A mining group's site-services team moves dense spare parts, such as pump rotors, bearings and gearboxes, between a central workshop and pits without a usable road. It wants its own fixed-wing drone that takes off and lands vertically, and will build it for these routes. One person loads it from the ground. People work close to it, so blade tips must not be exposed. Two people must be able to take it apart for a van with hand tools, without opening electrical terminals.

The group's workshop works sheet metal, tube and plastics. It has no composite lay-up or curing equipment, and two fitters do the final assembly.

| Need | Target or limit |
|---|---|
| Volume | 5 a year |
| Cargo | 50 kg, 30 litres |
| Cruise speed | 25 m/s |
| Range with full cargo | 20 km |
| Take-off mass | 150 kg (100 kg without cargo), the limit of the operating class |
| Size ready to fly, for the shelter | 3.3 m wide, 3.0 m long, 1.2 m high |
| Electrical system | 104 V nominal to suit the chargers; never above 120 V DC |
| Power in loaded hover | 54 kW |
| One lift drive or one supply fails | stays level and can land |
| Weather | 0 to 40 °C, light rain |
| Build cost | about 150,000 US dollars each, tooling spread over 15 aircraft |

**Design reasoning**

## What 50 kg asks of the aircraft

The mass budget is 100 kg empty. My estimate by groups is higher: packs 40, lift units 25, cruise units 13.4, pod 15, wings 10.5, legs 5.5, avionics 4, together 113.4 kg. I therefore size everything for 163 kg, or 1,600 N.

Three cases govern:

- hover with cargo, about 200 N per lift fan
- full thrust on every lift fan
- a landing on four legs

## Lifting without exposed blades

| Choice | Alternative | Why it loses |
|---|---|---|
| Eight ducted lift fans | Four large open rotors | Exposed tips beside the loader; three remaining rotors cannot hold it level |
| Separate cruise fans | Tilting lift fans | Cruise drag without running lift fans is about 145 N, 9% of the weight, so they would run far from their hover point and need tilt drives |
| Two wings in tandem | One 3.3 m wing | Fans ahead of and behind the centre of gravity would need long booms |
| Formed polycarbonate skins | Aluminium skins | 2.25 times the weight at equal thickness, and they would screen the antennas |

Four fans hang behind each wing's spar. Their mean position is y = 1,472 mm. With cargo amidships the centre of gravity is estimated at 1,418, so each front fan carries 212 N.

The wings total about 2 m². At 25 m/s and a lift coefficient of 0.65 they give 2 × 383 × 0.65 = 500 N, a third of the weight. The lift fans keep running in cruise and also hold pitch.

## Torque at each axis

| Axis | Needs | Has |
|---|---|---|
| Lift fans, 8 | 9.5 N m at 6,500 rpm | 11 N m rated, 16 peak |
| Cruise fans, 4 | 3.5 N m at 5,800 rpm | 4.6 rated, 5 peak, from a 16 mm stack; 12 mm would give 3.5, with nothing in hand |
| Elevons, 2 | 11 N × 0.05 m = 0.6 N m | 4 rated, 6 peak |
| Rudders, 2 | 0.6 N m | 2 rated, 3 peak |
| Cargo ramp | 490 N × 0.547 m = 268 N m for cargo placed to centre the load on the fans, plus about 7 for the ramp's own weight: 275 N m | 345 N m rated; 2,000 N × 0.185 m = 370 N m at most with the ramp shut; a 1,500 N actuator would be rated for 260 |

Fans are driven directly, so there is no reducer. Two 6002 bearings carry each shaft, with a wave spring for preload. Peak thrust is estimated at 355 N. The front fans limit trimmed lift to 4 × 355 / 0.529 = 2,684 N, 1.68 times the weight.

## A rotor that leaves its mould straight

Each lift blade covers 33° of its 36° share, so neighbours do not overlap and the mould opens along the axis without slides. At 8,400 rpm a blade of about 35 g, centred at 120 mm, pulls 3.2 kN. This pull alone puts about 24 MPa into its root; thrust and torque bend it too, which has to be worked out together with the root fillets. Before the first flight, one rotor from each mould runs in a closed pit at 1.2 times its top speed, where the pull puts 1.44 × 24 = 35 MPa into a lift blade's root. I accept three injection moulds, estimated at 190,000 dollars or 12,700 per aircraft, because this part should have no joints or print layers. The cost aim keeps injection moulds out of the rest.

## Carrying thrust into the pod

At full thrust the two fans on a front wing bend its spar by 355 × (0.184 + 0.624) = 287 N m at the socket's mouth and twist it by 241 N m. In a 34.9 × 1.6 mm tube that is 215 MPa bending and 90 MPa shear, 266 MPa combined. 6061 yields at about 276, so the front spar is 7075.

The rear spar must bend 25° to stay inside the swept wing, so it is 6061, with a straight 7075 doubler bonded across its root and leg mount.

The longest fan arm, rear inner, sees 355 × 0.495 = 176 N m at its fitting: 212 MPa in 25.4 × 2.1 mm tube.

Two sheet webs join the wings and arch over the cargo. Front thrust alone puts 4 × 355 × 0.694 = 985 N m into the arch's aft end. There each web's two square tubes, 110 mm apart, take 4.5 kN each, about 109 MPa.

## Pieces and how they are made

| Pieces | Material | Process, and what it asks |
|---|---|---|
| Pod and wing skins | polycarbonate, 1.2 and 1 mm | vacuum forming, routed openings; draft |
| Webs | 6061, 1.21 mm | laser; flat, with tab slots |
| Frames, ribs, floor | phenolic laminate, 3 and 4 mm | laser; flat |
| Front spars, sockets | 7075 tube | sawn, drilled; straight |
| Rear spars, fan arms | 6061 tube | bent, drilled; generous radii |
| Fittings, motor parts | 6061, shafts 7075 | milling and turning |
| Ducts | PA6, 1.5 mm | rotational moulding; hollow, rounded |
| Rotors | PA6-GF30 | injection moulding; draft, no overlap |
| Tips, pylons, control surfaces, spinners | PA12 | powder printing; hollows need a way out for powder |
| Legs | 6061 bar, 50.8 × 12.7 mm | bending |

Motor kits, bearings, controllers, servos, actuator, packs, contactors, fuses and all avionics but the safety board are bought.

## Cargo from below

The floor is the ramp. It hinges behind the front legs and opens 30° to the ground, so nobody reaches over a fan. A self-locking actuator draws it against two stops, and two quarter-turn latches lock it. At the actuator's full 2,000 N the tube that anchors it sees 219 MPa in bending. The hold is 170 mm high. Its stepped floor gives 36 litres, about 31 of them clear of the ramp's horns and the packs' plugs.

## Two supplies and their leads

Four 51.8 V packs form two 104 V buses. Each bus feeds four lift and two cruise fans through its own fuse and contactor. A fuse ties the buses, so that either may feed all fans for a landing if the other opens; alone, it sags 18 V instead of 8 and must give 53,800 W / 86 V = 626 A, over the packs' 600 A peak. At 150 kg it is about 540 A at nominal voltage and more as the packs run down, so this is to be tested with them nearly empty, once it is worked out how long the 400 A main fuse and the 350 A pack plugs bear it.

Controllers sit on the arms and masts in the fans' wash. Motor leads run inside these tubes. Supply leads pass through grommets in the webs and openings in the ribs. Floating blind-mate connectors join at the wing roots, so removing a wing opens no terminal.

## Building it and getting back in

1. Bond frames, tubes and sockets to the webs.
2. Fit power box, avionics, packs and ramp.
3. Close the belly, bond on the shells and fit the four fans that the pod carries.
4. Build each wing on its spars and add its fans.
5. Slide the wings in, fit six shoulder bolts, then bolt on the legs.

Packs and avionics come out through the ramp. A lift fan unit pulls off its fitting once two screws are out and its feed contacts are unclipped from their plug. The shells are bonded, so a damaged socket means cutting skin.

## Check against the brief

| Target | Verdict |
|---|---|
| 5 a year | Met in the choice of processes: only the rotors need injection moulds |
| 50 kg, 30 litres | Volume met, about 31 litres clear; lifting 50 kg to be tested |
| 25 m/s | Missed by estimate: thrust is 4 × 45 = 180 N against 145 N drag, without the lift fans' intake drag; for 1,100 N of lift they draw about 35 kg/s, which costs up to 35 × 25 = 875 N; larger wings must let them stop, but carrying 1,472 N on a 3.3 m span causes about 1,472² / (383 × π × 3.3²) = 165 N of induced drag alone, so the cruise fans need more thrust too, to be worked out with the guards' drag; then to be tested |
| 20 km | Missed: even at 25 m/s, an estimated 12 minutes give only 18 km, before climb and landing; larger, heavier wings must relieve the lift fans, their size to be worked out |
| 150 kg take-off | Missed: 163.4 kg estimated; structure and drives must lose 13.4 kg plus what guards, legs, double feeds, stronger cruise fans and larger wings add |
| Size | Met: about 3.01 × 2.69 × 1.06 m; larger wings may add at most 0.29 m of width |
| 104 V, 120 V limit | Met: 28 cells × 4.2 V = 117.6 V fully charged |
| 54 kW hover | Missed by estimate at 163 kg and 40 °C, otherwise to be tested; 2 × 280 A × 96 V = 53.8 kW at 163 kg leaves only 0.2 kW for what the guards cost; at 150 kg it is about 53.8 × (150 / 163)^1.5 = 47.5 kW; at 40 °C thinner air adds about 4%, so 163 kg takes 56 kW, a miss, and 150 kg 49.5 kW |
| One failure | Missed on one supply at 163 kg, and even at 150 kg if a short parts the tie fuse: the two front fans left trim 2 × 355 / 0.529 = 1,342 N against 1,472 N, so each lift fan needs a feed from both supplies that one short can't take down; otherwise to be tested; with a front outer fan out, the loaded aircraft may sink or turn slowly |
| Weather | To be tested; controllers are potted, nose and tail drained |
| Blade tips | Missed: they run 3 mm inside the ducts, but a hand reaches them through the open ends, as a lift blade starts 24 mm under the lip; every duct needs wire guards on both faces, set off beyond a finger's reach of the blades; their mesh and distance have to be worked out against the hover power and drag that they cost |
| Ground loading | To be tested, with the ramp's lift: its lip reaches the ground, but cargo slides in low, under the pod; against 490 N × sin 30° = 245 N plus friction, each landing site keeps a self-locking hand winch, worked from the lip, with its line round a pulley tied to the front tie-downs, and a loading wedge for the lip's edge, about 5 cm high; they don't fly along, as the hold has only a litre to spare |
| Van transport | Layout met: six wing bolts, plug-in roots; the rear legs leave with the wings, so a padded trestle, about 370 mm high, is delivered with the aircraft and first goes under both webs at the tail frame |
| Cost | Not costed, so a priced parts list is needed before release; served by formed skins, laser-cut plates, stock tube and one motor frame for all fans |

Weak spots:

- The centre of gravity lies behind the wings' neutral point, so it cannot fly on its wings alone; the larger wings must bring that point aft of it.
- The legs have no dampers; I estimate a limit of 0.7 m/s at touchdown. They need dampers for the sink rate with a fan out, which has to be worked out first.
- The rotor blades have no root fillets. The moulds need them; their size has to be worked out, as neighbours stand only 1.6 mm apart at the hub.

The model below lacks the guards, dampers, root fillets, double feeds, larger wings and stronger cruise fans. Next:

1. Before release: guards, blade roots, legs.
2. Before release: mass, then landing on one supply, and a priced parts list.
3. Ask the buyer: shorter, slower routes until the wings and cruise fans grow?

design.py (build123d, millimetres) builds the pieces and their assembly, and ends with product, the parts list, where each made piece names the folder of its shop programs. Part 1 of 5:

FILE: design.py
"""X is the span (+x is the aircraft's left), y runs from the nose to the tail, z is up. Left-hand pieces are modelled and mirrored."""
import math
from bisect import bisect
from collections import namedtuple
from functools import cache
from itertools import accumulate

from build123d import *


BOND, FILM = 0.16, 0.1  # glue lines: at butt seams, and under the skins
GAP = 0.3  # beside printed faces
PLAY = 0.2  # a tube in its socket or rib, on the diameter
SKIN, HULL_WALL = 1, 1.2
RIB, FRAME = 3, 4
PRINT_WALL, THIN_WALL = 1.6, 1.2
CLEAR = {3: 3.4, 4: 4.5, 5: 5.5, 6: 6.6}
ROUTED_R = 4.5  # corners of routed windows

Tube = namedtuple("Tube", "d wall")
SPAR, SOCKET = Tube(34.925, 1.6), Tube(38.1, 1.4)
REAR_SPAR, DOUBLER, DOUBLER_ENDS = Tube(SPAR.d, 1.5), Tube(31.75, 1.6), (245, 650)  # the doubler is bonded inside, across the wing's root
DRAG_SPAR, CROSS_TUBE, DRAG_SEAT = Tube(12.7, 1.2), Tube(15.875, 1.5), 13  # the cross tubes' ends are reamed for the drag spars
ARM, POST, LONGERON = Tube(25.4, 2.1), Tube(19.05, 1.2), Tube(12.7, 0.9)
LONGERON_R = 1.5  # the longeron is a square tube

# A wing lies in a frame of its own: x the span, y along the chord from the root's leading edge, z square to the chord.
Foil = namedtuple("Foil", "x lead chord up down")
Wing = namedtuple("Wing", "y z incidence root tip spar drag_spar plug")  # the last three are places (y, z)
FRONT = Wing(5, 452, 7, Foil(313, 0, 392, 50, 24), Foil(1080, 147, 290, 33, 18), (190, 9), (305, 6), (254, 9))
REAR = Wing(1671, 458, 3, Foil(396, 0, 470, 50, 44), Foil(1456, 411, 402, 23, 22), (222, 0), (345, 0), (282, 0))
FIN = Wing(0, 0, 0, Foil(0, 0, 408, 20, 20), Foil(545, 110, 315, 14, 14), (170, 0), None, (240, 0))
EDGE_R = 2.5  # trailing edges
SEAM = 0.6  # gap at the wing roots
FRONT_RIBS, REAR_RIBS, FIN_RIBS = (321, 395, 600, 770), (404, 470, 620, 880, 1040), (60, 475)  # inboard faces
SPAR_IN, DRAG_SPAR_IN = 300, 100  # from the seam to the spars' ends
FRONT_SPAR_END, DRAG_SPAR_L = 954, 595
SPAR_KINK, SPAR_SWEEP, SPAR_BEND, SPAR_OUTER = 790, 25, 140, 744  # rear wing: where the spar turns aft, and its length from there
TIP_JOINT = (1012, 1080)  # the line of the front tip's oblique joint, at the leading and the trailing edge
TIP_SEAMS = {1: [(945, 110), (1020, 167, 120)], -1: [(1000, 110), (935, 150, 8), (1026, 196, 60)]}  # ahead, it slants round the leading edge: corners in each skin
TIP_ROWS = [(0, 1, 1, 0), (20, 0.86, 0.78, 5), (42, 0.61, 0.54, 13), (64, 0.35, 0.32, 21), (88, 0.05, 0.1, 28)]  # from the joint: distance, chord, thickness, rise
TIP_END, TIP_STEP = 0.8, 11  # the cap ends in a point, abreast of this share of the joint; the pitch of its sections
SPIGOT = 22  # printed ends reach this far between the skins
FIN_LEAN, FIN_ELBOW, ELBOW_SPLIT = 5, 27, 210  # the elbow is printed in two lengths
POST_ENDS = (-20, 565)
CAP_ROWS = [(0, 1, 1), (30, 0.985, 0.97), (48, 0.96, 0.82), (56, 0.92, 0.55), (58, 0.89, 0.3)]

# Elevons and rudders, each turned by a servo on its hinge line
Flap = namedtuple("Flap", "wing x y sweep span servo")
ELEVON, RUDDER = Flap(REAR, 1125, 596, 19, 270, (20, 38)), Flap(FIN, 150, 310, 0, 290, (15, 32))
FLAP_GAP, FLAP_NOTCH, CHEEK, THROW = 1.5, 10, 8, 20
SERVO_L, SERVO_EARS, SERVO_EAR, SERVO_SHAFT, SERVO_FLATS = 40, (-35, 14), 2.5, 8, 6
SERVO_BACK, COVE_BEAM = 7, (-62, -43)  # a servo comes out through the notch once its surface is off
HORN, HORN_SHAPE, HORN_SCREW, HORN_PIN, HINGE_PIN = 6.35, (7, 27, 3.5), (18, -8), 6, (5, 16)  # shape: both radii and the reach between them
HORN_SET_SCREW = 4

# The pod: y, half width, belly, crown, and how full the section is above its widest line.
POD = [(-24, 1, 451, 459, 2), (-12, 66, 446, 560, 2.1), (40, 122, 435, 628, 2.3), (140, 178, 412, 687, 2.7),
       (300, 228, 380, 724, 3.1), (530, 262, 345, 741, 3.3), (850, 282, 322, 737, 3.4), (1150, 289, 316, 713, 3.4),
       (1450, 287, 326, 673, 3.4), (1740, 284, 360, 598, 3.2), (1980, 280, 398, 508, 2.8), (2156, 270, 427, 438, 2.2)]
BILGE = 2.4  # fullness below the widest line
RIDGE, RIDGE_WIDTH = 0.04, 0.16  # draft at crown and keel, which fades over this share of the width
HULL_STATIONS = [-23.6, -21, -15, -7, 2, 12, 26, 46, 76, 115, 165, 225, 285, 335, 364, 383, 396, 406, 417, 432, 452, 490, 570, 700, 870, 1050,
                 1230, 1380, 1480, 1545, 1592, 1628, 1654, 1674, 1693, 1717, 1752, 1805, 1875, 1950, 2020, 2075, 2105, 2126]
TAIL_ROUND = [(0.85, 1), (0.42, 0.88), (0.08, 0.52), (0, 0.18)]  # from the tail: distance and thickness, as shares of its half thickness
STUB_OVER = 40  # the wing stubs are lofted this far past the seams, and trimmed
STUB_EDGE = 7  # half thickness of the stubs' trailing edges
STUB_DRAFT, KEEL_FLARE, TAIL_RAKE = 0.05, 0.1, 0.038
ROOT_FILLET = 80
ROOT_FLARE = 100  # the rear wing's leading edge runs this far forward along the pod
BELLY = 380  # the shells end here, and pans and ramp close the belly
TAIL_VENTS, VENT_D = [(x, y) for x in (60, 100, 140) for y in (2010, 2040)], 12
NOSE_VENTS, BREATHER_D = [(20, y) for y in range(160, 251, 30)], 5  # under the chin: they drain the nose, and let in the air that leaves at the tail
COVER, COVER_SCREWS, COVER_GAP = (269, 166, 42, 124), (20, 108), 0.4  # on each front stub: middle and size; pitch of its screws
COVER_LEDGE, COVER_LAP, COVER_FRAME = 14, 5, 12  # the frame under it
STRAP, STRAP_ENDS = 30, (150, 1990)  # both halves of the pod are bonded onto a strap under the crown's seam

# The pod's structure: two webs run from wing to wing and arch over the cargo bay; the frames stand by their front faces
NOSE_Y, GEAR_Y, ARCH_Y, BAY_Y, TAIL_Y = 350, 846, 1236, 1540, 1844
WEB, WEB_X, WEB_ENDS = 1.21, 126.6, (150, 2040)
WEB_ARCH, WEB_ARCH_Z, WEB_SILL_Z, LONGERON_Y = (868, 1228), 557, 378, 205
WEB_HOLES = [(285, 560, 90), (425, 637, 85), (545, 647, 95), (670, 650, 95), (785, 650, 80), (905, 650, 60), (1005, 645, 80),
             (1315, 470, 100), (1460, 500, 90), (1625, 490, 115), (1765, 475, 70), (1965, 472, 44)]  # y, z, diameter
WEB_SLOTS, SLOT_H = [(1195, 583.5, 62), (1091, 652, 62), (BAY_Y - 163, 593, 104)], 20  # for the mains, the signals and the branches: y, z, length
TOP_BOOM = ((GEAR_Y + FRAME + 2, 714), (BAY_Y - 2, 640))  # keeps the web's upper edge from buckling over the cargo bay: y, z of both ends
STRUT_Y, STRUT_Z = 783, 392  # the strut stiffens the web over the gear tube
WEB_WINDOW = [(375, 408, 25), (560, 376, 300), (STRUT_Y - 2, 360, 25), (STRUT_Y - 2, WEB_ARCH_Z, 25), (375, WEB_ARCH_Z, 25)]
TAB, FRAME_TABS = 16, {NOSE_Y: (450, 640), GEAR_Y: (380, 650), ARCH_Y: (658,), BAY_Y: (396,), TAIL_Y: (440, 490)}
CHEEK_TABS = {GEAR_Y: (450, 600), ARCH_Y: (403, 626), BAY_Y: (500, 590)}
Collar = namedtuple("Collar", "tube d width")
WING_COLLAR, GEAR_COLLAR = Collar(SOCKET, 62, 18), Collar(SPAR, 50, 12)
WING_BOLT, WING_BOLT_HOLE = (10, 50, 8, 13), 10.1  # ISO 7379: the shoulder and its length, the thread and its length
HANGER, HANGER_L, HANGER_X, SHELF_HANGERS, BOX_HANGERS = 12.7, 20, 113, (950, 1140), (-75, 75)
STUB_RIB_IN = 12
RAMP_Y, RAMP_GAP, RAMP_SEAM, RAMP_OPEN = 904, 4, 1.5, 30  # open, its lip lies on the ground
HINGE, STRINGER_X, STRINGER, HORN_FOOT = (864, 370), 70, 3.04, 930
HINGE_BLOCK, HINGE_SCREWS = (19.05, 25.4, 44), (-14, 14)
HINGE_PAD, PAD_FLOAT, PAD_SEAT = (50, 52, 3), 2, (10, 4)  # depth, height, corners; the gear tube's room up and down; the screws' counterbore, and what it leaves
RAMP_PIN, RAMP_BUSH = (8, 25), (10, 15, 1, 5.5)  # the bush: outside, its flange's diameter and thickness, length
STRINGER_SLOT, STRINGER_SLOTS = (70, 34), list(zip(range(130, 640, 80), (-18, -18, -18, -18, -17, -15, -12)))  # from the hinge; they rise with the keel
STRINGER_HOLES = [(26, 58, 32), (22, 102, 28), (18, 141, 22)]  # in the horn: y, z, diameter
RAMP_STOP, CARGO_STOP, CARGO_STOP_AT = (1496, 36), (70, 24, 40), (165, 1186)  # the ramp's stop: y and length
# A self-locking actuator pulls on the stringers' horns, 185 from the hinge: 2000 N give 370 N m, where the ramp and 50 kg centred on the fans take 275.
CASE_PIN, ROD_PIN, CLEVIS, CLEVIS_DROP, CLEVIS_EYE, CLEVIS_PIN = (645, 585), (850, 558), 27, 8, (18.5, 8), (6, 28)
PULL_TUBE, ACTUATOR_STROKE = Tube(25.4, 1.2), 100
ACTUATOR_RET = 205  # pin to pin, drawn in; with the stroke added when out
ACTUATOR_PIN = 6.4  # pin holes
ACTUATOR_LUG = 20  # rear eye's width and thickness
ACTUATOR_SLOT = 0  # slot across both eyes for a flat tab, 0 in solid eyes that go inside a fork
ACTUATOR_ROD = 20  # rod diameter, also the front eye's thickness
ACTUATOR_TUBE = 33  # tube diameter
ACTUATOR_MOTOR = 38  # motor diameter
ACTUATOR_OFF = 38  # tube's axis to motor's axis
ACTUATOR_CAN = 58  # motor length above the gearbox
ACTUATOR_GEAR = 30  # gearbox height
FLOOR_Z, FLOOR_HALVES, FLOOR_ENDS, FLOOR_TAB, FLOOR_TABS = 383, (205, 123), (884, 1532), 30, (985, 1220, 1460)
TIE_DOWNS = [(x, y) for x in (-175, 175) for y in (920, 1145)] + [(-110, 1440), (110, 1440)]
LATCH, LATCH_SCREWS, LATCH_FLANGE, CAM_Z, CAM_REACH = (45, 1519), [(-16, -12), (16, -12)], 6, 362, 32

# Legs: flat bar that runs out from under its block, turns down, and sweeps to the foot.
Leg = namedtuple("Leg", "x knee lean sweep_z sweep_r foot")
FRONT_LEG, REAR_LEG = Leg(183, 260, 69, 150, 1400, 360), Leg(518, 580, 48, 238, 400, 718)
FRONT_LEG_TOP, LEG_DROP = 326, 48  # above the floor; below the spar or the gear tube
LEG_BAR, LEG_KNEE_R, LEG_PAD, LEG_SCREWS = (50.8, 12.7), 60, 50, (30, 32)
FOOT = (40, 90, 4.76)
BLOCK_THREAD, BLOCK_POCKET = 20, (25, 15)  # the pocket lightens the block, and the leg covers it

# Fan unit: z points upstream from the top of the motor base, and the arm or mast comes in along +x.
# The blades have one pitch from root to tip, so each line of them is radial: spinning stretches them, and neither bends nor untwists them.
# At 8400 rpm a lift blade pulls 3.2 kN: 24 MPa in its root, and 15 in hover, where the moist material holds 110.
Fan = namedtuple("Fan", "lip bore stack esc wire feed duct hub half_angle edges blade")
LIFT = Fan(68, 191, 36, (120, 26), 5, 6,
           [(191, 4, 6), (191, 68, 13.5), (218, 68, 13.5), (218, 44, 40), (202, 4, 6)],
           (31, 47), 16.5, (44, 7),  # the hub's radius and top; z of both edges, so far to each side of a blade's middle
           [(26, 16.5, 3.8), (70, 16.5, 3.1), (130, 16.5, 2.4), (192, 16.5, 2)])  # radius, half angle and thickness
CRUISE = Fan(153, 146, 16, (70, 18), 4, 4,
             [(118, -147, 4), (146, -60, 150), (146, 104, 100), (162, 153, 7), (175, 153, 7), (179, 80, 500), (162, -60, 190), (127, -147, 4)],
             (51, 82), 16, (79, 41),
             [(45, 12.5, 3.2), (75, 15.3, 2.8), (108, 15.8, 2.4), (146, 13.5, 2)])
DUCT_WALL, TIP_GAP, DUCT_HOLE = 1.5, 3, 26
LIFT_R, DUCT_ROOM = LIFT.duct[2][0], 2  # over the lip; between a duct and the wing that it is let into
REAR_DUCT_ROOM = 6  # the rear outer duct leans toward its wing as its long arm bends under thrust
DUCT_COVE, DUCT_COVE_ARC = 1.21, (241, 336)  # the strip that closes the rear wing round a duct: its sheet, and its ends from +x
LUG_ENDS, LUG_R, LUG_TOP, LUG_TAPER, LUG_ROUND = (191.5, 207.5), 13, 30, 15, 6  # the hollow lugs under a lift duct, which its vanes pass through
BLADES, CAMBER, BLADE_EDGE = 10, 2.5, 1.2  # the edges are blunt enough to fill
HUB_FOOT, HUB_WALL, HUB_LEDGE, DRAFT = 2, 4, 0.3, 1
NACELLE, NACELLE_R = [(51, 0), (60, -48, 100), (44.5, -100, 45), (0, -132)], 57.5  # an egg: its corners, and the radius that clears it
NACELLE_BAND = 8  # sits on the base
LIFT_NOSE, CRUISE_NOSE = 64, 137
VANES, VANE, VANE_Z, VANE_SEAT = (60, 180, 300), Tube(12.7, 1.2), -22, 22  # a lift duct's vanes are tubes; all go so deep into the motor base
VANE_CHORD, VANE_FOOT, VANE_BORE = 24, (26, 2.2), 8  # a cruise duct's vanes: the foot's side and thickness
POD_SCREWS, POD_SCREW_Z, POD_SCREW_SEAT, POD_VENTS = (120, 240), -26, 53, (12, 28, 24, 3)  # vents: count, radius, length, width

# Outrunner in the pod
BASE_R, BASE_H, BASE_RIM, BASE_HUB, BASE_RELIEF, SPOKE, WINDOW_R = 49, 34, 3, 21.5, 11, 17, 6.5
BEARING_D, BEARING_OD, BEARING_W = 15, 32, 9  # 6002
SEAT_D, JOURNAL_D = BEARING_OD - 0.02, BEARING_D + 0.008  # N7 and k5: each bearing has one ring pressed
SLIDE_SEAT_D, SLIDE_JOURNAL_D = BEARING_OD + 0.02, BEARING_D - 0.02  # G7 and f6: its other ring slides
WAVE_SPRING, WAVE_ROOM, WAVE_SQUEEZE = (26, 31.4, 0.4), 1.5, 0.2  # bore, outside, strip; under the upper bearing, it preloads both the way the thrust does
STATOR_D, STATOR_BORE, STATOR_PLAY, STACK_Z, TEETH = 84, 40, 0.05, (-78, -42), 24
MAGNETS, MAGNET_T = 28, 1.6  # narrow poles and thin magnets keep the steel ring behind them out of saturation
SPIGOT_END, SHIM, BASE_RECESS = -86, 1, (17.5, -72, -14)  # the recess lightens the spigot: radius and both ends
BELL_R, BELL_BORE, BELL_TOP, BELL_FLOOR, BELL_HUB, BELL_VENTS = 47.5, 46, -41, -90, (11, -109), (6, 29, 20)
DRIVE_D, KEY, KEY_SEAT, KEY_PRESS, KEY_Z, SHAFT_END = 12, (16, 4), (2.5, 1.8), 0.03, -96, -123  # key DIN 6885 A, seat P9
FLANGE_R, FLANGE_Z, HUB_TOP, RING_H, PILOT_TOP, NOSE_TOP = 24, (19, 26), 30, 4, 43, 53  # the rotor's web lies between the flange and the hub ring
ROTOR_SCREWS, PILOT_HOLE = 5, 15.1
ROTOR_BOLTS, NOSE_RELIEF = 15, (4.6, 2)  # radius; diameter and width
SLEEVE = (5.3, 8)  # the rotor's screws clamp through aluminium, so the nylon's creep doesn't slacken them
RING_TRIM, BELL_TRIM = 18.5, 38  # radii of the M4 holes for balancing screws, in two planes
ARM_Z, ARM_END, LEAD_X, LEAD_HOLE, LOCK_X, LOCK_HOLE = -19, 26, 31, 16, 38, 6.1  # the lock screw's close hole sets the thrust line

# Lift fans: x, y and the lip's top. Each arm leaves its spar at the same angle to the chord.
LIFT_FANS = {"front inner": (492, 528, 465), "front outer": (932, 540, 465), "rear outer": (675, 2375, 425), "rear inner": (228, 2445, 408)}
ARM_DROP, ARM_BEND, DOWEL_L = 28, 102, 45
FITTING_W, FITTING_RING, FITTING_L, ARM_START, ARM_LEAD = 32, 5.5, 67, 27, 30  # from the spar's middle
FITTING_LUG = 16
ARM_LOCK, ARM_CLAMP = 43, 59  # a screw in the arm's wall locks it, another takes up its play; with both out, the fan unit pulls off

# Cruise fans: x, the lip's y, z; the pylon's lean; how far from the fan's axis its two pegs end.
Pylon = namedtuple("Pylon", "x y z lean pegs")
PYLONS = {"inner cruise": Pylon(351, 1780, 772, 22, (232, 250)), "outer cruise": Pylon(720, 1875, 732, 0, (200, 215))}
BRACKET_BEAM = (8, 26)  # over the chord
PYLON_THICK, PYLON_ENDS, PYLON_RIB = 30, (146, -115), 194
PEG_Z, PEG_L, PEG_BOLT, BOLT_SEAT, MAST_END = (83, -62), 100, 12, 14.2, 240

# Electrics
ESC_X, ESC_SEAT, ESC_W, ESC_FINS, ESC_SCREWS = 58, 22, ARM.d + PLAY, 8, (11, 35)  # each controller lies along its arm or mast, in its fan's wash
ESC_PLUG, ESC_SOCKET, ESC_KEY = (24, 16, 18.5), 10, 3  # the phases and the feed plug into its back; a cut corner keys each plug
PHASE_X, SADDLE_X, FEED_X, LANE = 75, 94, 113, 7
SADDLE, SADDLE_L, SADDLE_END = 1.21, 60, (36, 40)  # the sheet; its length along the arm; the width and reach of its ends
PLUG, PLUG_SCREWS, PLUG_REACH, PLUG_GAP, PLUG_GUIDES = (44, 14, 18), 26.5, 8.5, 1, (14, 4.2)
PACK, PACK_Z, PACK_EAR, PACK_POLES, PACK_PINS = (120, 300, 140), 414, (30, -13), (20, 82), (40, 14)
PACK_SOCKET, PACK_PLUG, PACK_DATA = (14, 16), (22, 24, 32), 124  # touch-proof: diameter and length of a pole; its plug; the height of the data socket
PACKS = [(190, ARCH_Y), (63, BAY_Y)]  # x, and the frame that each is screwed to
TRAY, TRAY_SIDE, TRAY_LIP, TRAY_LIP_W, TRAY_BEND, TRAY_RELIEF, TRAY_HOLES = 1.21, 30, 21, 90, 1.6, 5, (74, 92)
BOX, BOX_AT, BOX_WALL, LID_SCREWS = (240, 230, 60), (0, 1377, 619), 2, (112, 107)
TERMINAL_H, LEAD_H, LINK = 44, 24, (48, 20, 3.04)
Unit = namedtuple("Unit", "x y width length height")
BUS = {"fuse": Unit(72, 75, 64, 30, 30), "small fuses": Unit(26, 75, 20, 50, 30), "contactor": Unit(-12, 75, 52, 50, 38), "precharge": Unit(-58, 80, 24, 50, 30),
       "sensor": Unit(-92, 75, 30, 18, 38), "block": Unit(0, 27, 200, 38, 36)}  # one bus, from the middle of the power box
BUSES, FUSE_POSTS, CONTACTOR_POSTS, LUG = (0, 180), 22, 14, (32, 3.5)  # a lug's reach, and its barrel's height
TIES = (-60, 0, 60)  # between the two fuse blocks: a return link, the tie fuse, a return link
BOX_PORTS = {"plus": (BUS["fuse"].x + FUSE_POSTS, TERMINAL_H - LUG[1], 14), "minus": (BUS["sensor"].x, LEAD_H, 14), "coil": (BUS["contactor"].x, LEAD_H, 8),
             "precharge": (BUS["precharge"].x, LEAD_H, 8), "sensor": (BUS["sensor"].x, 9, 8), "packs": (BUS["sensor"].x + 11, 9, 9),
             "converter": (BUS["small fuses"].x + 4, 9, 8), "charge": (BUS["small fuses"].x - 4, LEAD_H, 8)}  # x, depth, diameter
SHELF_Z, SHELF_HALF, SHELF_ENDS = 668, 122, (870, 1186)  # the avionics hang under the shelf, where a hand reaches their plugs through the ramp
AVIONICS = {"receiver": Unit(92, 904, 28, 48, 12), "radio": Unit(46, 904, 34, 56, 14), "stop": Unit(-46, 904, 34, 56, 14), "driver": Unit(0, 904, 30, 48, 14),
            "converter": Unit(84, 985, 44, 76, 22), "controller": Unit(0, 1090, 46, 84, 22)}
BACKUP, BACKUP_EARS = Unit(0, 1160, 84, 42, 30), 48
GNSS, GNSS_Z, GNSS_SHELF = Unit(35, 486, 54, 54, 16), 676, 60  # in the nose, far from the heavy currents
ANTENNA, ANTENNA_X, ANTENNA_Z = (12, 80, 1.5), 260, (450, 545)  # on the gear cheeks, outside the webs and behind the plastic skin
BOARD, BOARD_AT, BOARD_HOLES, BOARD_STAND, DAMPER = (116, 96, 1.6), (0, 988), (108, 88), 10, (12, 5)
BOARD_PORTS = {"converter": (51, 0), "arming": (40, -41), "stop": (26, -41), "bus": (39, 41),  # these four are one channel's; the other's lie at -x
               "switch": (10, -41), "driver": (-8, -41), "avionics": (12, 41), "backup": (-14, 41)}
BELLY_UNITS = {"range finder": 0, "charge socket": 32, "master switch": -32, "airspeed sensor": 100, "arming socket": -100}
BELLY_UNIT_Z, BELLY_UNIT, BELLY_SCREWS = 362, (30, 22), 9
PITOT_SEAT = 18


# ---------------------------------------------------------------- drawing aids

UP, DOWN = (Align.CENTER, Align.CENTER, Align.MIN), (Align.CENTER, Align.CENTER, Align.MAX)
X, Y, Z = Vector(1, 0, 0), Vector(0, 1, 0), Vector(0, 0, 1)


def sin(degrees):
    return math.sin(math.radians(degrees))


def cos(degrees):
    return math.cos(math.radians(degrees))


def tan(degrees):
    return math.tan(math.radians(degrees))


def spot(place, *point):
    return (place * Location(Vector(*point))).position


def way(place, direction):
    return spot(place, direction) - place.position


def at(point, z, x=None):
    """A place whose z axis points along z."""
    return Location(Plane(origin=point, x_dir=x, z_dir=z))


def turned(angle):
    return Location((0, 0, 0), angle)


def across(v):
    return Vector(-v.X, v.Y, v.Z)


def both(*places, even="y"):
    """The places on the left, then their mirror images, for a piece that is symmetric along its own axis `even`."""
    sx, sz = (-1 if even == axis else 1 for axis in "xz")
    return [*places, *(at(across(p.position), across(way(p, Z)) * sz, across(way(p, X)) * sx) for p in places)]


def bend_at(before, corner, after, radius):
    """Start, middle and end of the arc that rounds a corner."""
    u, v = (before - corner).normalized(), (after - corner).normalized()
    half = math.acos(max(u.dot(v), -1)) / 2
    reach = radius / math.tan(half)
    return corner + u * reach, corner + (u + v).normalized() * (radius / math.sin(half) - radius), corner + v * reach


def rounded(corners, close=True):
    """A wire through the corners (x, y) or (x, y, radius)."""
    points = [Vector(*c[:2]) for c in corners]
    runs = [bend_at(points[k - 1], p, points[(k + 1) % len(points)], c[2]) if len(c) > 2 else (p,) for k, (p, c) in enumerate(zip(points, corners))]
    edges = []
    for run, following in zip(runs, runs[1:] + runs[:close]):
        edges += [Edge.make_three_point_arc(*run)] if len(run) > 1 else []
        edges += [Edge.make_line(run[-1], following[0])] if (run[-1] - following[0]).length > 1e-6 else []
    return Wire(edges)


def outline(corners):
    face = Face(rounded(corners))
    return face if face.normal_at().Z > 0 else -face


def half_section(corners):
    """The corners (r, z) as a face to revolve about z."""
    return Plane.XZ * outline(corners)


def symmetric(corners):
    return [*corners, *((-c[0], *c[1:]) for c in corners[::-1])]


def ring(tube):
    return Face(Wire.make_circle(tube.d / 2), [Wire.make_circle(tube.d / 2 - tube.wall)])


def radial(angle, r, z):
    """A place at radius r that looks outward."""
    return at((r * cos(angle), r * sin(angle), z), (cos(angle), sin(angle), 0), Z)


# ---------------------------------------------------------------- lines of the wings and the pod

def frame_of(wing):
    return Location((0, wing.y, wing.z), (-wing.incidence, 0, 0))


def foil_at(wing, x):
    share = (x - wing.root.x) / (wing.tip.x - wing.root.x)
    return Foil(*(a + (b - a) * share for a, b in zip(wing.root, wing.tip)))


def naca(s):
    """Half thickness of a NACA four-digit section at the share s of its chord; 1 at the thickest."""
    return 10 * (0.2969 * math.sqrt(s) - 0.126 * s - 0.3516 * s ** 2 + 0.2843 * s ** 3 - 0.1036 * s ** 4)


def depth(foil, y, side):
    """From the chord to the upper (1) or lower (-1) surface."""
    s = min(max((y - foil.lead) / (foil.chord - EDGE_R), 0), 1)
    return (foil.up if side > 0 else foil.down) * naca(s) + EDGE_R * s


def foil_line(foil, side, inset=0, first=0, last=1, count=20):
    """Points (y, z) of one surface between two shares of the chord, inset from the outside."""
    start, end = (math.acos(1 - 2 * s) for s in (first, last))
    points = []
    for k in range(count + 1):
        y = foil.lead + (foil.chord - EDGE_R) * (1 - math.cos(start + (end - start) * k / count)) / 2
        rise = depth(foil, y + 0.01, side) - depth(foil, y - 0.01, side)
        angle = math.atan2(rise, 0.02) if y - foil.lead > 1e-6 else math.pi / 2
        points.append((y + inset * math.sin(angle), side * (depth(foil, y, side) - inset * math.cos(angle))))
    return points


def fair(rows, where):
    """A row between the rows, on curves that never overshoot them."""
    k = min(max(bisect([r[0] for r in rows], where) - 1, 0), len(rows) - 2)
    rate = lambda i, c: (rows[i + 1][c] - rows[i][c]) / (rows[i + 1][0] - rows[i][0])

    def slope(i, c):
        p, q = rate(max(i - 1, 0), c), rate(min(i, len(rows) - 2), c)
        return 2 * p * q / (p + q) if p * q > 0 else 0
    h = rows[k + 1][0] - rows[k][0]
    t = (where - rows[k][0]) / h
    return [(1 + 2 * t) * (1 - t) ** 2 * rows[k][c] + t * (1 - t) ** 2 * h * slope(k, c)
            + t * t * (3 - 2 * t) * rows[k + 1][c] + t * t * (t - 1) * h * slope(k + 1, c) for c in range(1, len(rows[0]))]


def stub_depth(wing, x, y, side):
    """The wing where it grows out of the pod: flared at the root, and drafted toward the seam."""
    root = wing.root
    inboard = root.x - x
    if wing is FRONT:
        lead = (POD[0][0] - wing.y - 1) * (1 - (x / root.x) ** 2)
        trail = root.chord + 0.1 * inboard + 0.008 * max(inboard, 0) ** 2
    else:
        lead, trail = foil_at(wing, x).lead - ROOT_FLARE * (max(inboard, 0) / 110) ** 3, math.inf
    if not lead < y < trail or inboard < -STUB_OVER:
        return 0
    crest = 0.3 * root.chord
    if y < crest:
        high = depth(root, crest * (y - lead) / (crest - lead), side)
    else:
        high = max(depth(root, y, side), STUB_EDGE) * math.sqrt(1 - max(1 - (trail - y) / (2 * STUB_EDGE), 0) ** 2)
    flare = KEEL_FLARE if wing is REAR and side < 0 else STUB_DRAFT
    high += flare * min(inboard, 70 + 0.6 * inboard) * min(high / 10, 0.4 + high / 50, 1)
    return high * math.sqrt(1 - (min(inboard + 10, 0) / (STUB_OVER - 10)) ** 2)


def lengths(line):
    return [0, *accumulate(math.dist(p, q) for p, q in zip(line, line[1:]))]


def point_at(line, run, s):
    i = min(bisect(run, s), len(line) - 1)
    t = (s - run[i - 1]) / (run[i] - run[i - 1])
    return tuple(a + t * (b - a) for a, b in zip(line[i - 1], line[i]))


def hull_rib(y):
    """The left half of the hull's section at y, from the crown down to the keel: pod and stub, with a fillet between them."""
    chord_z = lambda wing, v: wing.z - (v - wing.y) * math.tan(math.radians(wing.incidence))
    a, b = FRONT.y + FRONT.root.chord, REAR.y - ROOT_FLARE
    share = min(max((y - a) / (b - a), 0), 1)
    share = share * share * (3 - 2 * share)
    mid = (1 - share) * chord_z(FRONT, min(y, a + 100)) + share * chord_z(REAR, y)
    lean = math.radians(FRONT.incidence + (REAR.incidence - FRONT.incidence) * share)
    wing = FRONT if share < 0.5 else REAR
    along = (y - wing.y) / math.cos(math.radians(wing.incidence))
    width, belly, crown, full = fair([(math.sqrt(r[0] - POD[0][0]), *r[1:]) for r in POD], math.sqrt(y - POD[0][0]))
    quarters = []
    for side, high, n in ((1, crown - mid, full), (-1, mid - belly, BILGE)):
        pod = lambda x: (high + RIDGE * width * math.exp(-x / RIDGE_WIDTH / width) * RIDGE_WIDTH) * max(1 - (x / width) ** n, 0) ** (1 / n)
        stub = lambda x: stub_depth(wing, x, along, side)
        reach = max([width] + [x / 2 for x in range(2 * (wing.root.x + STUB_OVER)) if stub(x / 2) > 0])
        line = [(x, max(pod(x), stub(x))) for x in sorted({w * math.sin(k * math.pi / 600) for k in range(300) for w in (width, reach)})] + [(reach, 0)]
        run = lengths(line)
        corner = max([s for s, (x, _) in zip(run, line) if pod(x) > stub(x)], default=0)
        c = point_at(line, run, corner)
        flank = min(ROOT_FILLET, 2.2 * c[1], 0.8 * (run[-1] - corner), 0.9 * (wing.root.x - c[0]))
        wall = min(1.4 * flank, 0.8 * corner)
        if wall > 2:
            ends = [(point_at(line, run, corner - wall * (1 - t) ** 2), point_at(line, run, corner + flank * t * t)) for t in (k / 20 for k in range(21))]
            blend = [(u[0] + w[0] - c[0], u[1] + w[1] - c[1]) for u, w in ends]
            line = [r for s, r in zip(run, line) if s < corner - wall - 0.1] + blend + [r for s, r in zip(run, line) if s > corner + flank + 0.1]
            run = lengths(line)
        top = 0.6 * lengths([(width * math.sin(k * math.pi / 40), pod(width * math.sin(k * math.pi / 40))) for k in range(21)])[-1]
        top = max(top, 0.3 * run[-1])
        spots = [top * k / 9 for k in range(9)] + [run[-1] - (run[-1] - top) * (k / 15) ** 1.5 for k in range(15, 0, -1)]
        quarters.append([(x, side * h) for x, h in (point_at(line, run, s) for s in spots)])
    return [(x, y + h * math.sin(lean), mid + h * math.cos(lean)) for x, h in (*quarters[0], (reach, 0), *quarters[1][::-1])]


def eased(points):
    """A control polygon with its corners cut once more: the same cubic spline, on twice the points."""
    out = [points[0]]
    for a, b, c in zip(points, points[1:], points[2:]):
        out += [(a + b) / 2, (a + b * 6 + c) / 8]
    return out + [(points[-2] + points[-1]) / 2, points[-1]]


@cache
def hull_lines():
    """The faired sections, each point with its inward normal. Nose and tail end in narrow flats."""
    ribs = [hull_rib(y) for y in HULL_STATIONS]
    nose = ribs[0][len(ribs[0]) // 2][2]
    ribs.insert(0, [(0.15 * x, POD[0][0], nose + 0.15 * (z - nose)) for x, _, z in ribs[0]])
    stern = hull_rib(POD[-1][0])
    tail = stern[len(stern) // 2][2]
    ribs += [[(x, POD[-1][0] - ahead * (abs(z - tail) + STUB_EDGE / 2), tail + share * (z - tail)) for x, _, z in stern] for ahead, share in TAIL_ROUND]
    rake = lambda x, y: TAIL_RAKE * x * max(y - REAR.y - 0.5 * REAR.root.chord, 0) / (POD[-1][0] - REAR.y - 0.5 * REAR.root.chord)
    ribs = [eased([Vector(x, y - rake(x, y), z) for x, y, z in rib]) for rib in ribs]
    columns = [eased(eased(column)) for column in zip(*ribs)]
    last, keel, lines = len(columns[0]) - 1, len(columns) - 1, []
    for i in range(last + 1):
        line = []
        for j in range(keel + 1):
            step = min(2, j, keel - j)
            around = columns[j + step][i] - columns[j - step][i] if step else Vector(-1 if j else 1, 0, 0)
            along = columns[j][min(i + 1, last)] - columns[j][max(i - 1, 0)]
            line.append((columns[j][i], Y if i == 0 else -Y if i == last else along.cross(around).normalized()))
        lines.append(line)
    return lines


@cache
def hull(inset=0):
    """The left half of the pod with its two wing stubs, as one solid."""
    skin = Face.make_surface_from_array_of_points([[p + n * inset for p, n in line] for line in hull_lines()[::2]], tol=0.06, min_deg=3, max_deg=3)
    nose, crown, keel, tail = skin.edges().sort_by(Axis.Y)
    seams = [Edge.make_line(end @ 0, end @ 1) for end in (nose, tail)]
    return Solid(Shell([skin, Face(Wire([nose, seams[0]])), Face(Wire([tail, seams[1]])), Face(Wire([crown, keel, *seams]))])).fix()


# ---------------------------------------------------------------- fan units

BELL_SEAT = SPIGOT_END - SHIM
BASE_OUTSIDE = [(STATOR_BORE / 2 - 1, SPIGOT_END), ((STATOR_BORE - STATOR_PLAY) / 2, SPIGOT_END + 2), ((STATOR_BORE - STATOR_PLAY) / 2, STACK_Z[1]),
                (BASE_HUB - 0.5, STACK_Z[1]), (BASE_HUB - 0.5, -BASE_H), (BASE_R - 0.5, -BASE_H), (BASE_R, 0.5 - BASE_H), (BASE_R, -0.5), (BASE_R - 0.5, 0)]
BASE_BORE = BEARING_OD / 2 - 2
UPPER_SEAT = [(BEARING_OD / 2 + 0.5, 0), (SLIDE_SEAT_D / 2, -0.5), (SLIDE_SEAT_D / 2, -BEARING_W - WAVE_ROOM), (BASE_BORE, -BEARING_W - WAVE_ROOM)]
LOWER_SEAT = [(BEARING_OD / 2 + 0.5, SPIGOT_END), (SEAT_D / 2, SPIGOT_END + 0.5), (SEAT_D / 2, SPIGOT_END + BEARING_W), (BASE_BORE, SPIGOT_END + BEARING_W)]
SHAFT_BELOW = [(4, SHAFT_END), (5, SHAFT_END + 1), (5, BELL_HUB[1] + 3.5), (DRIVE_D / 2 - 0.4, BELL_HUB[1] + 3.5), (DRIVE_D / 2 - 0.015, BELL_HUB[1] + 4),
               (DRIVE_D / 2 - 0.015, BELL_SEAT), (BEARING_D / 2 - 0.3, BELL_SEAT), (SLIDE_JOURNAL_D / 2, BELL_SEAT + 0.6), (SLIDE_JOURNAL_D / 2, -BEARING_W - 1),
               (JOURNAL_D / 2, -BEARING_W), (JOURNAL_D / 2, 0), (9.5, 0), (9.5, FLANGE_Z[0]), (FLANGE_R, FLANGE_Z[0])]
SHAFT_ABOVE = [(2.3, NOSE_TOP), (3, NOSE_TOP - 0.7), (3, PILOT_TOP + NOSE_RELIEF[1]), (NOSE_RELIEF[0] / 2, PILOT_TOP + NOSE_RELIEF[1]),
               (NOSE_RELIEF[0] / 2, PILOT_TOP), (BEARING_D / 2 - 0.5, PILOT_TOP), (BEARING_D / 2, PILOT_TOP - 0.5),
               (BEARING_D / 2, FLANGE_Z[1]), (FLANGE_R, FLANGE_Z[1])]
BELL_OUTSIDE = [(BELL_HUB[0] - 0.5, BELL_HUB[1]), (BELL_HUB[0], BELL_HUB[1] + 0.5), (BELL_HUB[0], BELL_FLOOR), (BELL_R - 3.5, BELL_FLOOR), (BELL_R, BELL_FLOOR + 9)]
BELL_INSIDE = [(BELL_BORE + 0.4, BELL_TOP), (BELL_BORE, BELL_TOP - 0.4), (BELL_BORE, STACK_Z[0]), (BELL_BORE - 1, STACK_Z[0]),
               (BELL_BORE - 1, BELL_SEAT + 6), (BELL_BORE - 3.5, BELL_SEAT), (DRIVE_D / 2, BELL_SEAT)]
RING_BORE, RING_OUTSIDE = BEARING_D / 2 + 0.1, [(FLANGE_R - 1, RING_H), (FLANGE_R, RING_H - 1), (FLANGE_R, 0)]
BOLT_ANGLES = [360 * k / ROTOR_SCREWS for k in range(ROTOR_SCREWS)]
RING_TRIM_ANGLES, BELL_TRIM_ANGLES = ([360 * (k + 0.5) / count for k in range(count)] for count in (ROTOR_SCREWS, BELL_VENTS[0]))
HUB_RIM = HUB_TOP + RING_H


def base_windows(r=BASE_R - BASE_RIM, spokes=VANES):
    """The cooling windows between the spokes."""
    with BuildSketch() as windows:
        Circle(r)
        Circle(BASE_HUB, mode=Mode.SUBTRACT)
        Rectangle(2 * BASE_R, FITTING_W, align=(Align.MIN, Align.CENTER), mode=Mode.SUBTRACT)
        for angle in spokes:
            Rectangle(2 * BASE_R, SPOKE, angle, align=(Align.MIN, Align.CENTER), mode=Mode.SUBTRACT)
        fillet(windows.vertices(), WINDOW_R)
    return windows.sketch


def base_relief():
    """Rim and spokes stand lower than the hub and the arm's boss."""
    return base_windows(BASE_R + WINDOW_R + 1, ())


@cache
def make_motor_base():
    with BuildPart() as base:
        revolve(half_section([*BASE_OUTSIDE, *UPPER_SEAT, *LOWER_SEAT[::-1]]))
        with Locations((0, 0, BASE_RECESS[1])):
            Cylinder(BASE_RECESS[0], BASE_RECESS[2] - BASE_RECESS[1], align=UP, mode=Mode.SUBTRACT)
        extrude(base_windows(), -BASE_H, mode=Mode.SUBTRACT)
        extrude(base_relief(), -BASE_RELIEF, mode=Mode.SUBTRACT)
        with Locations(radial(0, BASE_R, ARM_Z)):
            Cylinder((ARM.d + PLAY / 2) / 2, BASE_R - ARM_END, align=DOWN, mode=Mode.SUBTRACT)
        with Locations(*(radial(angle, BASE_R, VANE_Z) for angle in VANES)):
            Cylinder((VANE.d + PLAY) / 2, VANE_SEAT + 0.5, align=DOWN, mode=Mode.SUBTRACT)
        with Locations(*(radial(angle, BASE_R, POD_SCREW_Z) for angle in POD_SCREWS)):
            Cylinder(1.5, BASE_RIM + 1, align=DOWN, mode=Mode.SUBTRACT)  # M3
        with Locations((LOCK_X, 0, 0)):
            Cylinder(3, -ARM_Z, align=DOWN, mode=Mode.SUBTRACT)  # M6
        with Locations((LEAD_X, 0, ARM_Z)):
            Cylinder(LEAD_HOLE / 2, BASE_H + ARM_Z, align=DOWN, mode=Mode.SUBTRACT)
            Cone(LEAD_HOLE / 2, 0, 0.3 * LEAD_HOLE, align=UP, mode=Mode.SUBTRACT)  # the drill's point
    return base.part


@cache
def make_motor_shaft():
    with BuildPart() as shaft:
        revolve(half_section([(0, SHAFT_END), *SHAFT_BELOW, *SHAFT_ABOVE[::-1], (0, NOSE_TOP)]))
        with PolarLocations(ROTOR_BOLTS, ROTOR_SCREWS):
            Hole(2.5)  # M5
        with BuildSketch(Plane(radial(0, DRIVE_D / 2, KEY_Z))):
            SlotOverall(KEY[0] + 0.2, KEY[1] - KEY_PRESS)
        extrude(amount=-KEY_SEAT[0], mode=Mode.SUBTRACT)
    return shaft.part


@cache
def make_motor_bell():
    with BuildPart() as bell:
        revolve(half_section([(DRIVE_D / 2, BELL_HUB[1]), *BELL_OUTSIDE, (BELL_R, BELL_TOP), *BELL_INSIDE]))
        with PolarLocations(BELL_VENTS[1], BELL_VENTS[0]):
            Hole(BELL_VENTS[2] / 2)
        with PolarLocations(BELL_TRIM, BELL_VENTS[0], BELL_TRIM_ANGLES[0]):
            Hole(2)  # M4
        with Locations((0, 0, BELL_SEAT)):
            Box(DRIVE_D / 2 + KEY_SEAT[1], KEY[1], BELL_SEAT - BELL_HUB[1], align=(Align.MIN, Align.CENTER, Align.MAX), mode=Mode.SUBTRACT)
    return bell.part


@cache
def make_hub_ring():
    with BuildPart() as hub_ring:
        revolve(half_section([(RING_BORE, 0), (RING_BORE, RING_H), *RING_OUTSIDE]))
        with PolarLocations(ROTOR_BOLTS, ROTOR_SCREWS):
            Hole(CLEAR[5] / 2)
        with PolarLocations(RING_TRIM, ROTOR_SCREWS, RING_TRIM_ANGLES[0]):
            Hole(2)  # M4
    return hub_ring.part


def stator(fan):
    """Bought: laminations and coils on a hub."""
    with BuildPart() as wound:
        with Locations((0, 0, STACK_Z[0])):
            Cylinder(STATOR_BORE / 2 + 6, STACK_Z[1] - STACK_Z[0], align=UP)
            with PolarLocations(STATOR_D / 2 - 1.8, TEETH):
                Box(3, 8.5, fan.stack, align=UP)
        with Locations((0, 0, STACK_Z[0] - 4)):
            with PolarLocations(STATOR_D / 2 - 10, TEETH):
                Box(14, 6, fan.stack + 8, align=UP)
        Hole(STATOR_BORE / 2)
    return wound.part


def magnet_ring(fan):
    """Bought: magnets in a steel ring."""
    with BuildPart() as magnets:
        with BuildSketch(Plane.XY.offset(STACK_Z[0])):
            Circle(BELL_BORE - 0.03)
            Circle(STATOR_D / 2 + 0.6, mode=Mode.SUBTRACT)
            with PolarLocations(STATOR_D / 2 + 0.6, MAGNETS):
                Rectangle(2 * MAGNET_T, 2, mode=Mode.SUBTRACT)
        extrude(amount=fan.stack)
    return magnets.part


def blade_rise(fan, slope):
    """The height of a blade's cambered mean surface on the radial line y = slope * x."""
    u, (lead, trail) = slope / tan(fan.half_angle), fan.edges
    return (lead + trail) / 2 + u * (lead - trail) / 2 + CAMBER * (1 - u * u)


def blade_section(fan, r, half_angle, thick):
    """A section across the blade at x = r; the leading edge lies toward +y and upstream."""
    steep = math.hypot(1, (fan.edges[0] - fan.edges[1]) / (2 * r * tan(fan.half_angle)))

    def point(s, side):
        slope = (1 - 2 * s) * tan(half_angle)
        return r, r * slope, blade_rise(fan, slope) + side * steep * (BLADE_EDGE + (thick - BLADE_EDGE) * naca(s)) / 2
    return between(*([point(s, side) for s in (0, 0.08, 0.22, 0.42, 0.68, 1)] for side in (1, -1)))


def hub_waist(fan):
    """The hub is widest just under the blades, and drafted both ways from there."""
    return fan.edges[1] - 3


def hub_radius(fan, z):
    """Above the waist, between the blades."""
    return fan.hub[0] - HUB_LEDGE - (z - hub_waist(fan)) * tan(DRAFT)


def under_blade(fan, reach):
    """The room between a blade's mean surface and the hub's waist, with drafted flanks."""
    edge, waist = tan(fan.half_angle + 0.5), hub_waist(fan)
    trail, middle, lead = (blade_rise(fan, slope) for slope in (-edge, 0, edge))

    def section_at(x):
        top = Edge.make_bezier((x, -x * edge, trail), (x, 0, 2 * middle - (trail + lead) / 2), (x, x * edge, lead))
        feet = (x, x * tan(fan.half_angle + 1.8), waist), (x, -x * tan(fan.half_angle + 0.7), waist)
        return Wire([top, *Wire.make_polygon([top @ 1, *feet, top @ 0], close=False).edges()])
    return Solid.make_loft([section_at(x) for x in (fan.blade[0][0], reach)], ruled=True)


def rotor_blank(fan):
    """Ten blades and their hub in one moulding, turning counter-clockwise as seen from upstream."""
    (r, top), waist, inner = fan.hub, hub_waist(fan), fan.hub[0] - HUB_WALL
    flared = half_section([(0, HUB_FOOT), *((r + (z - waist) * tan(DRAFT), z) for z in (HUB_FOOT, top)), (0, top)])
    with BuildPart() as roots:  # a pad under each blade lets the hub draw downward
        with Locations((0, 0, waist)):
            Cylinder(2 * r, waist, align=DOWN)
        with PolarLocations(0, BLADES):
            add(under_blade(fan, r + HUB_WALL))
        revolve(flared, mode=Mode.INTERSECT)
    with BuildPart() as blade:
        add(Solid.make_loft([blade_section(fan, *row) for row in fan.blade]))
        Cylinder(fan.bore - TIP_GAP, top, align=UP, mode=Mode.INTERSECT)
    with BuildPart() as blank:
        revolve(half_section([(0, waist), *((hub_radius(fan, z), z) for z in (waist, top)), (0, top)]))
        add(roots.part)
        with PolarLocations(0, BLADES):
            add(blade.part)
        for web, end in ((FLANGE_Z[1], HUB_FOOT), (HUB_TOP, top)):
            revolve(half_section([(0, web), (inner, web, 1), (inner + abs(end - web) * tan(DRAFT), end), (0, end)]), mode=Mode.SUBTRACT)
    return blank.part


def rotor(fan):
    with BuildPart() as wheel:
        add(rotor_blank(fan))
        Hole(PILOT_HOLE / 2)
        with PolarLocations(ROTOR_BOLTS, ROTOR_SCREWS):
            Hole((SLEEVE[1] + PLAY) / 2)
    return wheel.part


@cache
def make_lift_rotor_ccw():
    return rotor(LIFT)


@cache
def make_lift_rotor_cw():
    return mirror(make_lift_rotor_ccw(), Plane.XZ)


@cache
def make_cruise_rotor():
    return mirror(rotor(CRUISE), Plane.XZ)


def spinner(wall, boss_top):
    """A shell round a boss that screws onto the shaft's nose through an M6 insert."""
    with BuildPart() as shell:
        revolve(half_section(wall))
        with Locations((0, 0, PILOT_TOP)):
            Cylinder(7, boss_top - PILOT_TOP, align=UP)
            Cylinder(3.5, NOSE_TOP + 2 - PILOT_TOP, align=UP, mode=Mode.SUBTRACT)
    return shell.part


@cache
def make_lift_spinner():
    r, rim = hub_radius(LIFT, LIFT.hub[1]), LIFT.hub[1] + GAP
    return spinner([(r, rim), (r, rim + THIN_WALL), (3, LIFT_NOSE, 8), (0, LIFT_NOSE), (0, rim)], NOSE_TOP + 2)


@cache
def make_cruise_spinner():
    r, rim, top = hub_radius(CRUISE, CRUISE.hub[1]), CRUISE.hub[1] + GAP, CRUISE_NOSE - PRINT_WALL
    return spinner([(r, rim), (r, CRUISE_NOSE, r - 1), (0, CRUISE_NOSE), (0, top), (r - PRINT_WALL, top, r - 1 - PRINT_WALL), (r - PRINT_WALL, rim)], top + PRINT_WALL / 2)


@cache
def make_motor_pod():
    egg = half_section([(0, 0), *NACELLE])
    with BuildPart() as pod:
        revolve(egg)
        offset(amount=-THIN_WALL, openings=pod.faces().sort_by(Axis.Z)[-1])
        extrude(Plane.XY.offset(POD_SCREW_Z) * ring(Tube(2 * NACELLE_R, NACELLE_R - BASE_R - PLAY)), NACELLE_BAND / 2, both=True)
        revolve(egg, mode=Mode.INTERSECT)
        for angles, z, tube_ in (((0,), ARM_Z, ARM), (VANES, VANE_Z, VANE)):
            with Locations(*(radial(angle, BASE_R, 0) for angle in angles)):
                Box(tube_.d + 1.5 - 2 * z, tube_.d + 1, 20, mode=Mode.SUBTRACT)
        with Locations(*(radial(angle, POD_SCREW_SEAT, POD_SCREW_Z) for angle in POD_SCREWS)):
            Cylinder(CLEAR[3] / 2, 20, mode=Mode.SUBTRACT)
            Cylinder(3, 10, align=UP, mode=Mode.SUBTRACT)
        with BuildSketch(Plane.XY.offset(NACELLE[-1][1])):  # the cooling air's way out
            with PolarLocations(POD_VENTS[1], POD_VENTS[0]):
                SlotOverall(*POD_VENTS[2:])
        extrude(amount=40, mode=Mode.SUBTRACT)
    return pod.part


@cache
def make_lift_vane():
    """A tube along +x, bonded into the motor base and through a lug of the duct.

    The duct carries up to 40% of the fan's 355 N: 47 N on each tube, 7.2 N m and 63 MPa where it leaves the base. The load bears on the bores, not on the glue.
    """
    return tube(VANE, BASE_R - VANE_SEAT, LUG_ENDS[1] + 0.5)

@cache
def make_cruise_vane():
    """Stator vane along +x, pegged into the base, with a foot that is bonded to the duct. It only centres the motor: the pylon carries duct and mast."""
    root, wall, nose = NACELLE_R, CRUISE.bore - FILM, VANE_Z + 0.3 * VANE_CHORD
    side = [(VANE.d / 2 * naca(s) + 0.5 * s, nose - VANE_CHORD * s) for s in (0, 0.03, 0.12, 0.3, 0.6, 1)]
    with BuildPart() as strut:
        with BuildSketch(Plane.YZ.offset(root)):
            with BuildLine():
                line = Spline(*side[::-1], *((-y, z) for y, z in side[1:]))
                Line(line @ 0, line @ 1)
            make_face()
        extrude(amount=wall - root - VANE_FOOT[1] / 2, dir=X)
        with BuildSketch(Plane.XY.offset(nose - VANE_CHORD / 2)):
            Circle(wall)
            Circle(wall - VANE_FOOT[1], mode=Mode.SUBTRACT)
            Rectangle(wall, VANE_FOOT[0], align=(Align.MIN, Align.CENTER), mode=Mode.INTERSECT)
        extrude(amount=VANE_FOOT[0] / 2, both=True)
        with Locations(radial(0, BASE_R - VANE_SEAT, VANE_Z)):
            Cylinder((VANE.d + PLAY - GAP) / 2, root - BASE_R + VANE_SEAT, align=UP)
            Cylinder(VANE_BORE / 2, wall, align=UP, mode=Mode.SUBTRACT)
    return strut.part


def duct_lug(inset=0):
    """A lug on +x, or its hollow."""
    r, top = LUG_R - inset, LUG_TOP - inset
    apex = VANE_Z - r / sin(LUG_TAPER)
    half = (top - apex) * tan(LUG_TAPER)
    with BuildPart() as ear:
        with BuildSketch(Plane.YZ.offset(LUG_ENDS[0] + inset)):
            add(outline([(-half, top), (0, apex, r), (half, top)]))
        extrude(amount=LUG_ENDS[1] - LUG_ENDS[0] - 2 * inset, dir=X)
        fillet(ear.edges().filter_by(Axis.X, reverse=True).filter_by(Axis.Y, reverse=True), LUG_ROUND - inset)
    return ear.part


def duct_body(fan, inset=0):
    """A duct as its mould shapes it, or its hollow."""
    with BuildPart() as body:
        with BuildSketch(Plane.XZ.rotated((0, 0, 180))):
            add(outline(fan.duct))
            if inset:
                offset(amount=-inset)
        revolve()
        if fan is LIFT:
            with PolarLocations(0, len(VANES), VANES[0]):
                add(duct_lug(inset))
    return body.part


@cache
def make_lift_duct():
    """A shallow ring with a round lip; the arm passes under it."""
    with BuildPart() as shroud:
        add(duct_body(LIFT))
        add(duct_body(LIFT, DUCT_WALL), mode=Mode.SUBTRACT)
        with Locations(*(radial(angle, LIFT.bore, VANE_Z) for angle in VANES)):
            Cylinder((VANE.d + PLAY) / 2, LIFT_R - LIFT.bore, align=UP, mode=Mode.SUBTRACT)
    return shroud.part


@cache
def make_cruise_duct():
    with BuildPart() as shroud:
        add(duct_body(CRUISE))
        add(duct_body(CRUISE, DUCT_WALL), mode=Mode.SUBTRACT)
        with Locations(radial(0, CRUISE.bore - 18, ARM_Z)):
            Cylinder(DUCT_HOLE / 2, 70, align=UP, mode=Mode.SUBTRACT)
    return shroud.part


# ---------------------------------------------------------------- wings

FIT = SKIN + FILM - 0.02  # what is bonded between the skins lies this far under the outside
WING_ROOM = 200
TIP_A = Vector(TIP_JOINT[0], foil_at(FRONT, TIP_JOINT[0]).lead)
TIP_B = Vector(TIP_JOINT[1], foil_at(FRONT, TIP_JOINT[1]).lead + foil_at(FRONT, TIP_JOINT[1]).chord)
TIP_ALONG = (TIP_B - TIP_A).normalized()
TIP_OUT = TIP_ALONG.cross(Z)
TIP_AT = at(TIP_A, Z, TIP_OUT)  # the cap's own frame, along its joint
ELBOW_AT = Location((REAR.tip.x + BOND, REAR.tip.lead, 0))
FITTING_BOSS = ARM.d + 12.6
WEB_OUT = WEB_X + WEB + BOND
BOLT_X, BOLT_TILT, TAIL_BOLT_X = WEB_OUT + WING_COLLAR.width / 2, ARM_DROP - 90, LIFT_FANS["rear inner"][0]


def wing_of(name):
    return FRONT if name.startswith("front") else REAR


def fan_place(name):
    """The frame of a lift fan or of a cruise fan on the left."""
    if name in LIFT_FANS:
        x, y, lip = LIFT_FANS[name]
        return at((x, y, lip - LIFT.lip), Z, -Y)
    pylon = PYLONS[name]
    return at((pylon.x, pylon.y + CRUISE.lip, pylon.z), -Y, (-sin(pylon.lean), 0, -cos(pylon.lean)))


def round_elbow(angle):
    return Location((0, 0, FIN_ELBOW), (0, -angle, 0)) * Location((0, 0, -FIN_ELBOW))


def hinge_of(flap):
    return Location((flap.x, flap.y, 0), (0, 0, flap.sweep))


def curve(points):
    return Edge.make_spline([Vector(p) for p in points], parameters=list(range(len(points))))


def surface_edges(foil, side, inset=0):
    """One surface from the leading edge round to the chord at the trailing edge."""
    line = [(foil.x, *p) for p in foil_line(foil, side, inset)]
    y, r = foil.lead + foil.chord - EDGE_R, EDGE_R - inset
    return [curve(line), Edge.make_three_point_arc(line[-1], (foil.x, y + r * cos(45), side * r * sin(45)), (foil.x, y + r, 0))]


def foil_wire(foil, inset=0):
    return Wire(surface_edges(foil, 1, inset) + surface_edges(foil, -1, inset))


def between(upper, lower):
    """A section with square ends."""
    return Wire([curve(upper), Edge.make_line(upper[-1], lower[-1]), curve(lower), Edge.make_line(lower[0], upper[0])])


def core_wire(foil, inset, first, last):
    return between(*([(foil.x, *p) for p in foil_line(foil, side, inset, first, last, 10)] for side in (1, -1)))


def wing_body(wing, inset=0):
    return Solid.make_loft([foil_wire(foil, inset) for foil in (wing.root, wing.tip)], ruled=True)


def skin_ends(wing):
    return wing.root.x + (BOND if wing is FIN else SEAM), wing.tip.x


def window(x, y, width, length):
    return Location((x, y)) * outline(symmetric([(width / 2, -length / 2, ROUTED_R), (width / 2, length / 2, ROUTED_R)]))


def pylon_points(name, height):
    """Where the two pegs and the leads cross a height of the rear wing's frame."""
    place = frame_of(REAR).inverse() * fan_place(name)
    down = way(place, X)
    return [p + down * ((height - p.Z) / down.Z) for p in (spot(place, 0, 0, z) for z in (*PEG_Z, ARM_Z))]


def outboard_fans(wing):
    return [x for name, (x, _, _) in LIFT_FANS.items() if wing_of(name) is wing and x > wing.root.x]


def duct_centre(name, z=LIFT.duct[3][1]):
    """Where a lift duct's axis, at this height, lies in the wing's plane."""
    centre = spot(frame_of(wing_of(name)).inverse() * fan_place(name), 0, 0, z)
    return Vector(centre.X, centre.Y)


def duct_cut(name, side=1, grown=0):
    """Where a lift duct is let into the trailing edge. The front wing's lower skin meets the duct low down, where it is slimmer."""
    r, centre = (LUG_ENDS[1] + DUCT_ROOM, duct_centre(name, 0)) if wing_of(name) is FRONT and side < 0 else (LIFT_R, duct_centre(name))
    return Location(centre) * Face(Wire.make_circle(r + (DUCT_ROOM if wing_of(name) is FRONT else REAR_DUCT_ROOM) + grown))


def tip_plan(side, grown=0):
    """The front wing outboard of the tip's joint in the upper (1) or lower (-1) skin."""
    start, end = TIP_SEAMS[side][0], TIP_B + TIP_ALONG * SPIGOT
    far, ahead = end.X + WING_ROOM, start[1] - 2 * SPIGOT
    with BuildSketch() as plan:
        add(outline([(start[0], ahead), *TIP_SEAMS[side], (end.X, end.Y), (far, end.Y), (far, ahead)]))
        if grown:
            offset(amount=grown)
    return plan.sketch.face()


def skin_cuts(wing, side):
    """What the router takes out of a skin, seen from above."""
    cuts = [duct_cut(name, side) for name, (x, _, _) in LIFT_FANS.items() if wing_of(name) is wing and x > wing.root.x]
    if wing is FRONT:
        cuts.append(tip_plan(side))
    else:
        flap = ELEVON if wing is REAR else RUDDER
        cuts.append(hinge_of(flap) * window(flap.span / 2, WING_ROOM / 2 - FLAP_NOTCH, flap.span + 2 * FLAP_GAP + 2, WING_ROOM))
    if wing is REAR and side > 0:
        cuts += [window(p.X, p.Y, 19, 19) for p in pylon_points("outer cruise", 32)]
    if wing is not FIN and side < 0:
        for x in outboard_fans(wing):
            y, z = wing.spar
            cuts.append(window(x, y - 6 + (z + depth(foil_at(wing, x), y + 50, -1)) * cos(ARM_DROP) / sin(ARM_DROP), FITTING_W + 5, 94))
        if wing is REAR:
            cuts.append(window(REAR_LEG.x, wing.spar[0] + 2, LEG_PAD + 5, LEG_BAR[0] + 6))
    return cuts


def skin(wing, side):
    """The upper (1) or lower (-1) skin; the two meet on the chord."""
    def section_at(x):
        outer, inner = (surface_edges(foil_at(wing, x), side, inset) for inset in (0, SKIN))
        return Wire([*outer, Edge.make_line(outer[1] @ 1, inner[1] @ 1), *inner, Edge.make_line(inner[0] @ 0, outer[0] @ 0)])
    with BuildPart() as shell:
        add(Solid.make_loft([section_at(x) for x in skin_ends(wing)], ruled=True))
        for cut in skin_cuts(wing, side):
            extrude(cut, WING_ROOM, both=True, mode=Mode.SUBTRACT)
    return shell.part


@cache
def make_front_upper_skin_left():
    return skin(FRONT, 1)


@cache
def make_front_lower_skin_left():
    return skin(FRONT, -1)


@cache
def make_rear_upper_skin_left():
    return skin(REAR, 1)


@cache
def make_rear_lower_skin_left():
    return skin(REAR, -1)


def make_front_upper_skin_right():
    return mirror(make_front_upper_skin_left(), Plane.YZ)


def make_front_lower_skin_right():
    return mirror(make_front_lower_skin_left(), Plane.YZ)


def make_rear_upper_skin_right():
    return mirror(make_rear_upper_skin_left(), Plane.YZ)


def make_rear_lower_skin_right():
    return mirror(make_rear_lower_skin_left(), Plane.YZ)


@cache
def make_winglet_skin_a():
    return skin(FIN, 1)


@cache
def make_winglet_skin_b():
    return skin(FIN, -1)


def tube(size, start, end, holes=()):
    """Sawn tube along x, with cross holes (x, diameter, tilt from z toward y)."""
    with BuildPart() as length:
        extrude(Plane.YZ.offset(start) * ring(size), end - start)
        for x, d, tilt in holes:
            with Locations(Location((x, 0, 0), (-tilt, 0, 0))):
                Hole(d / 2)
    return length.part
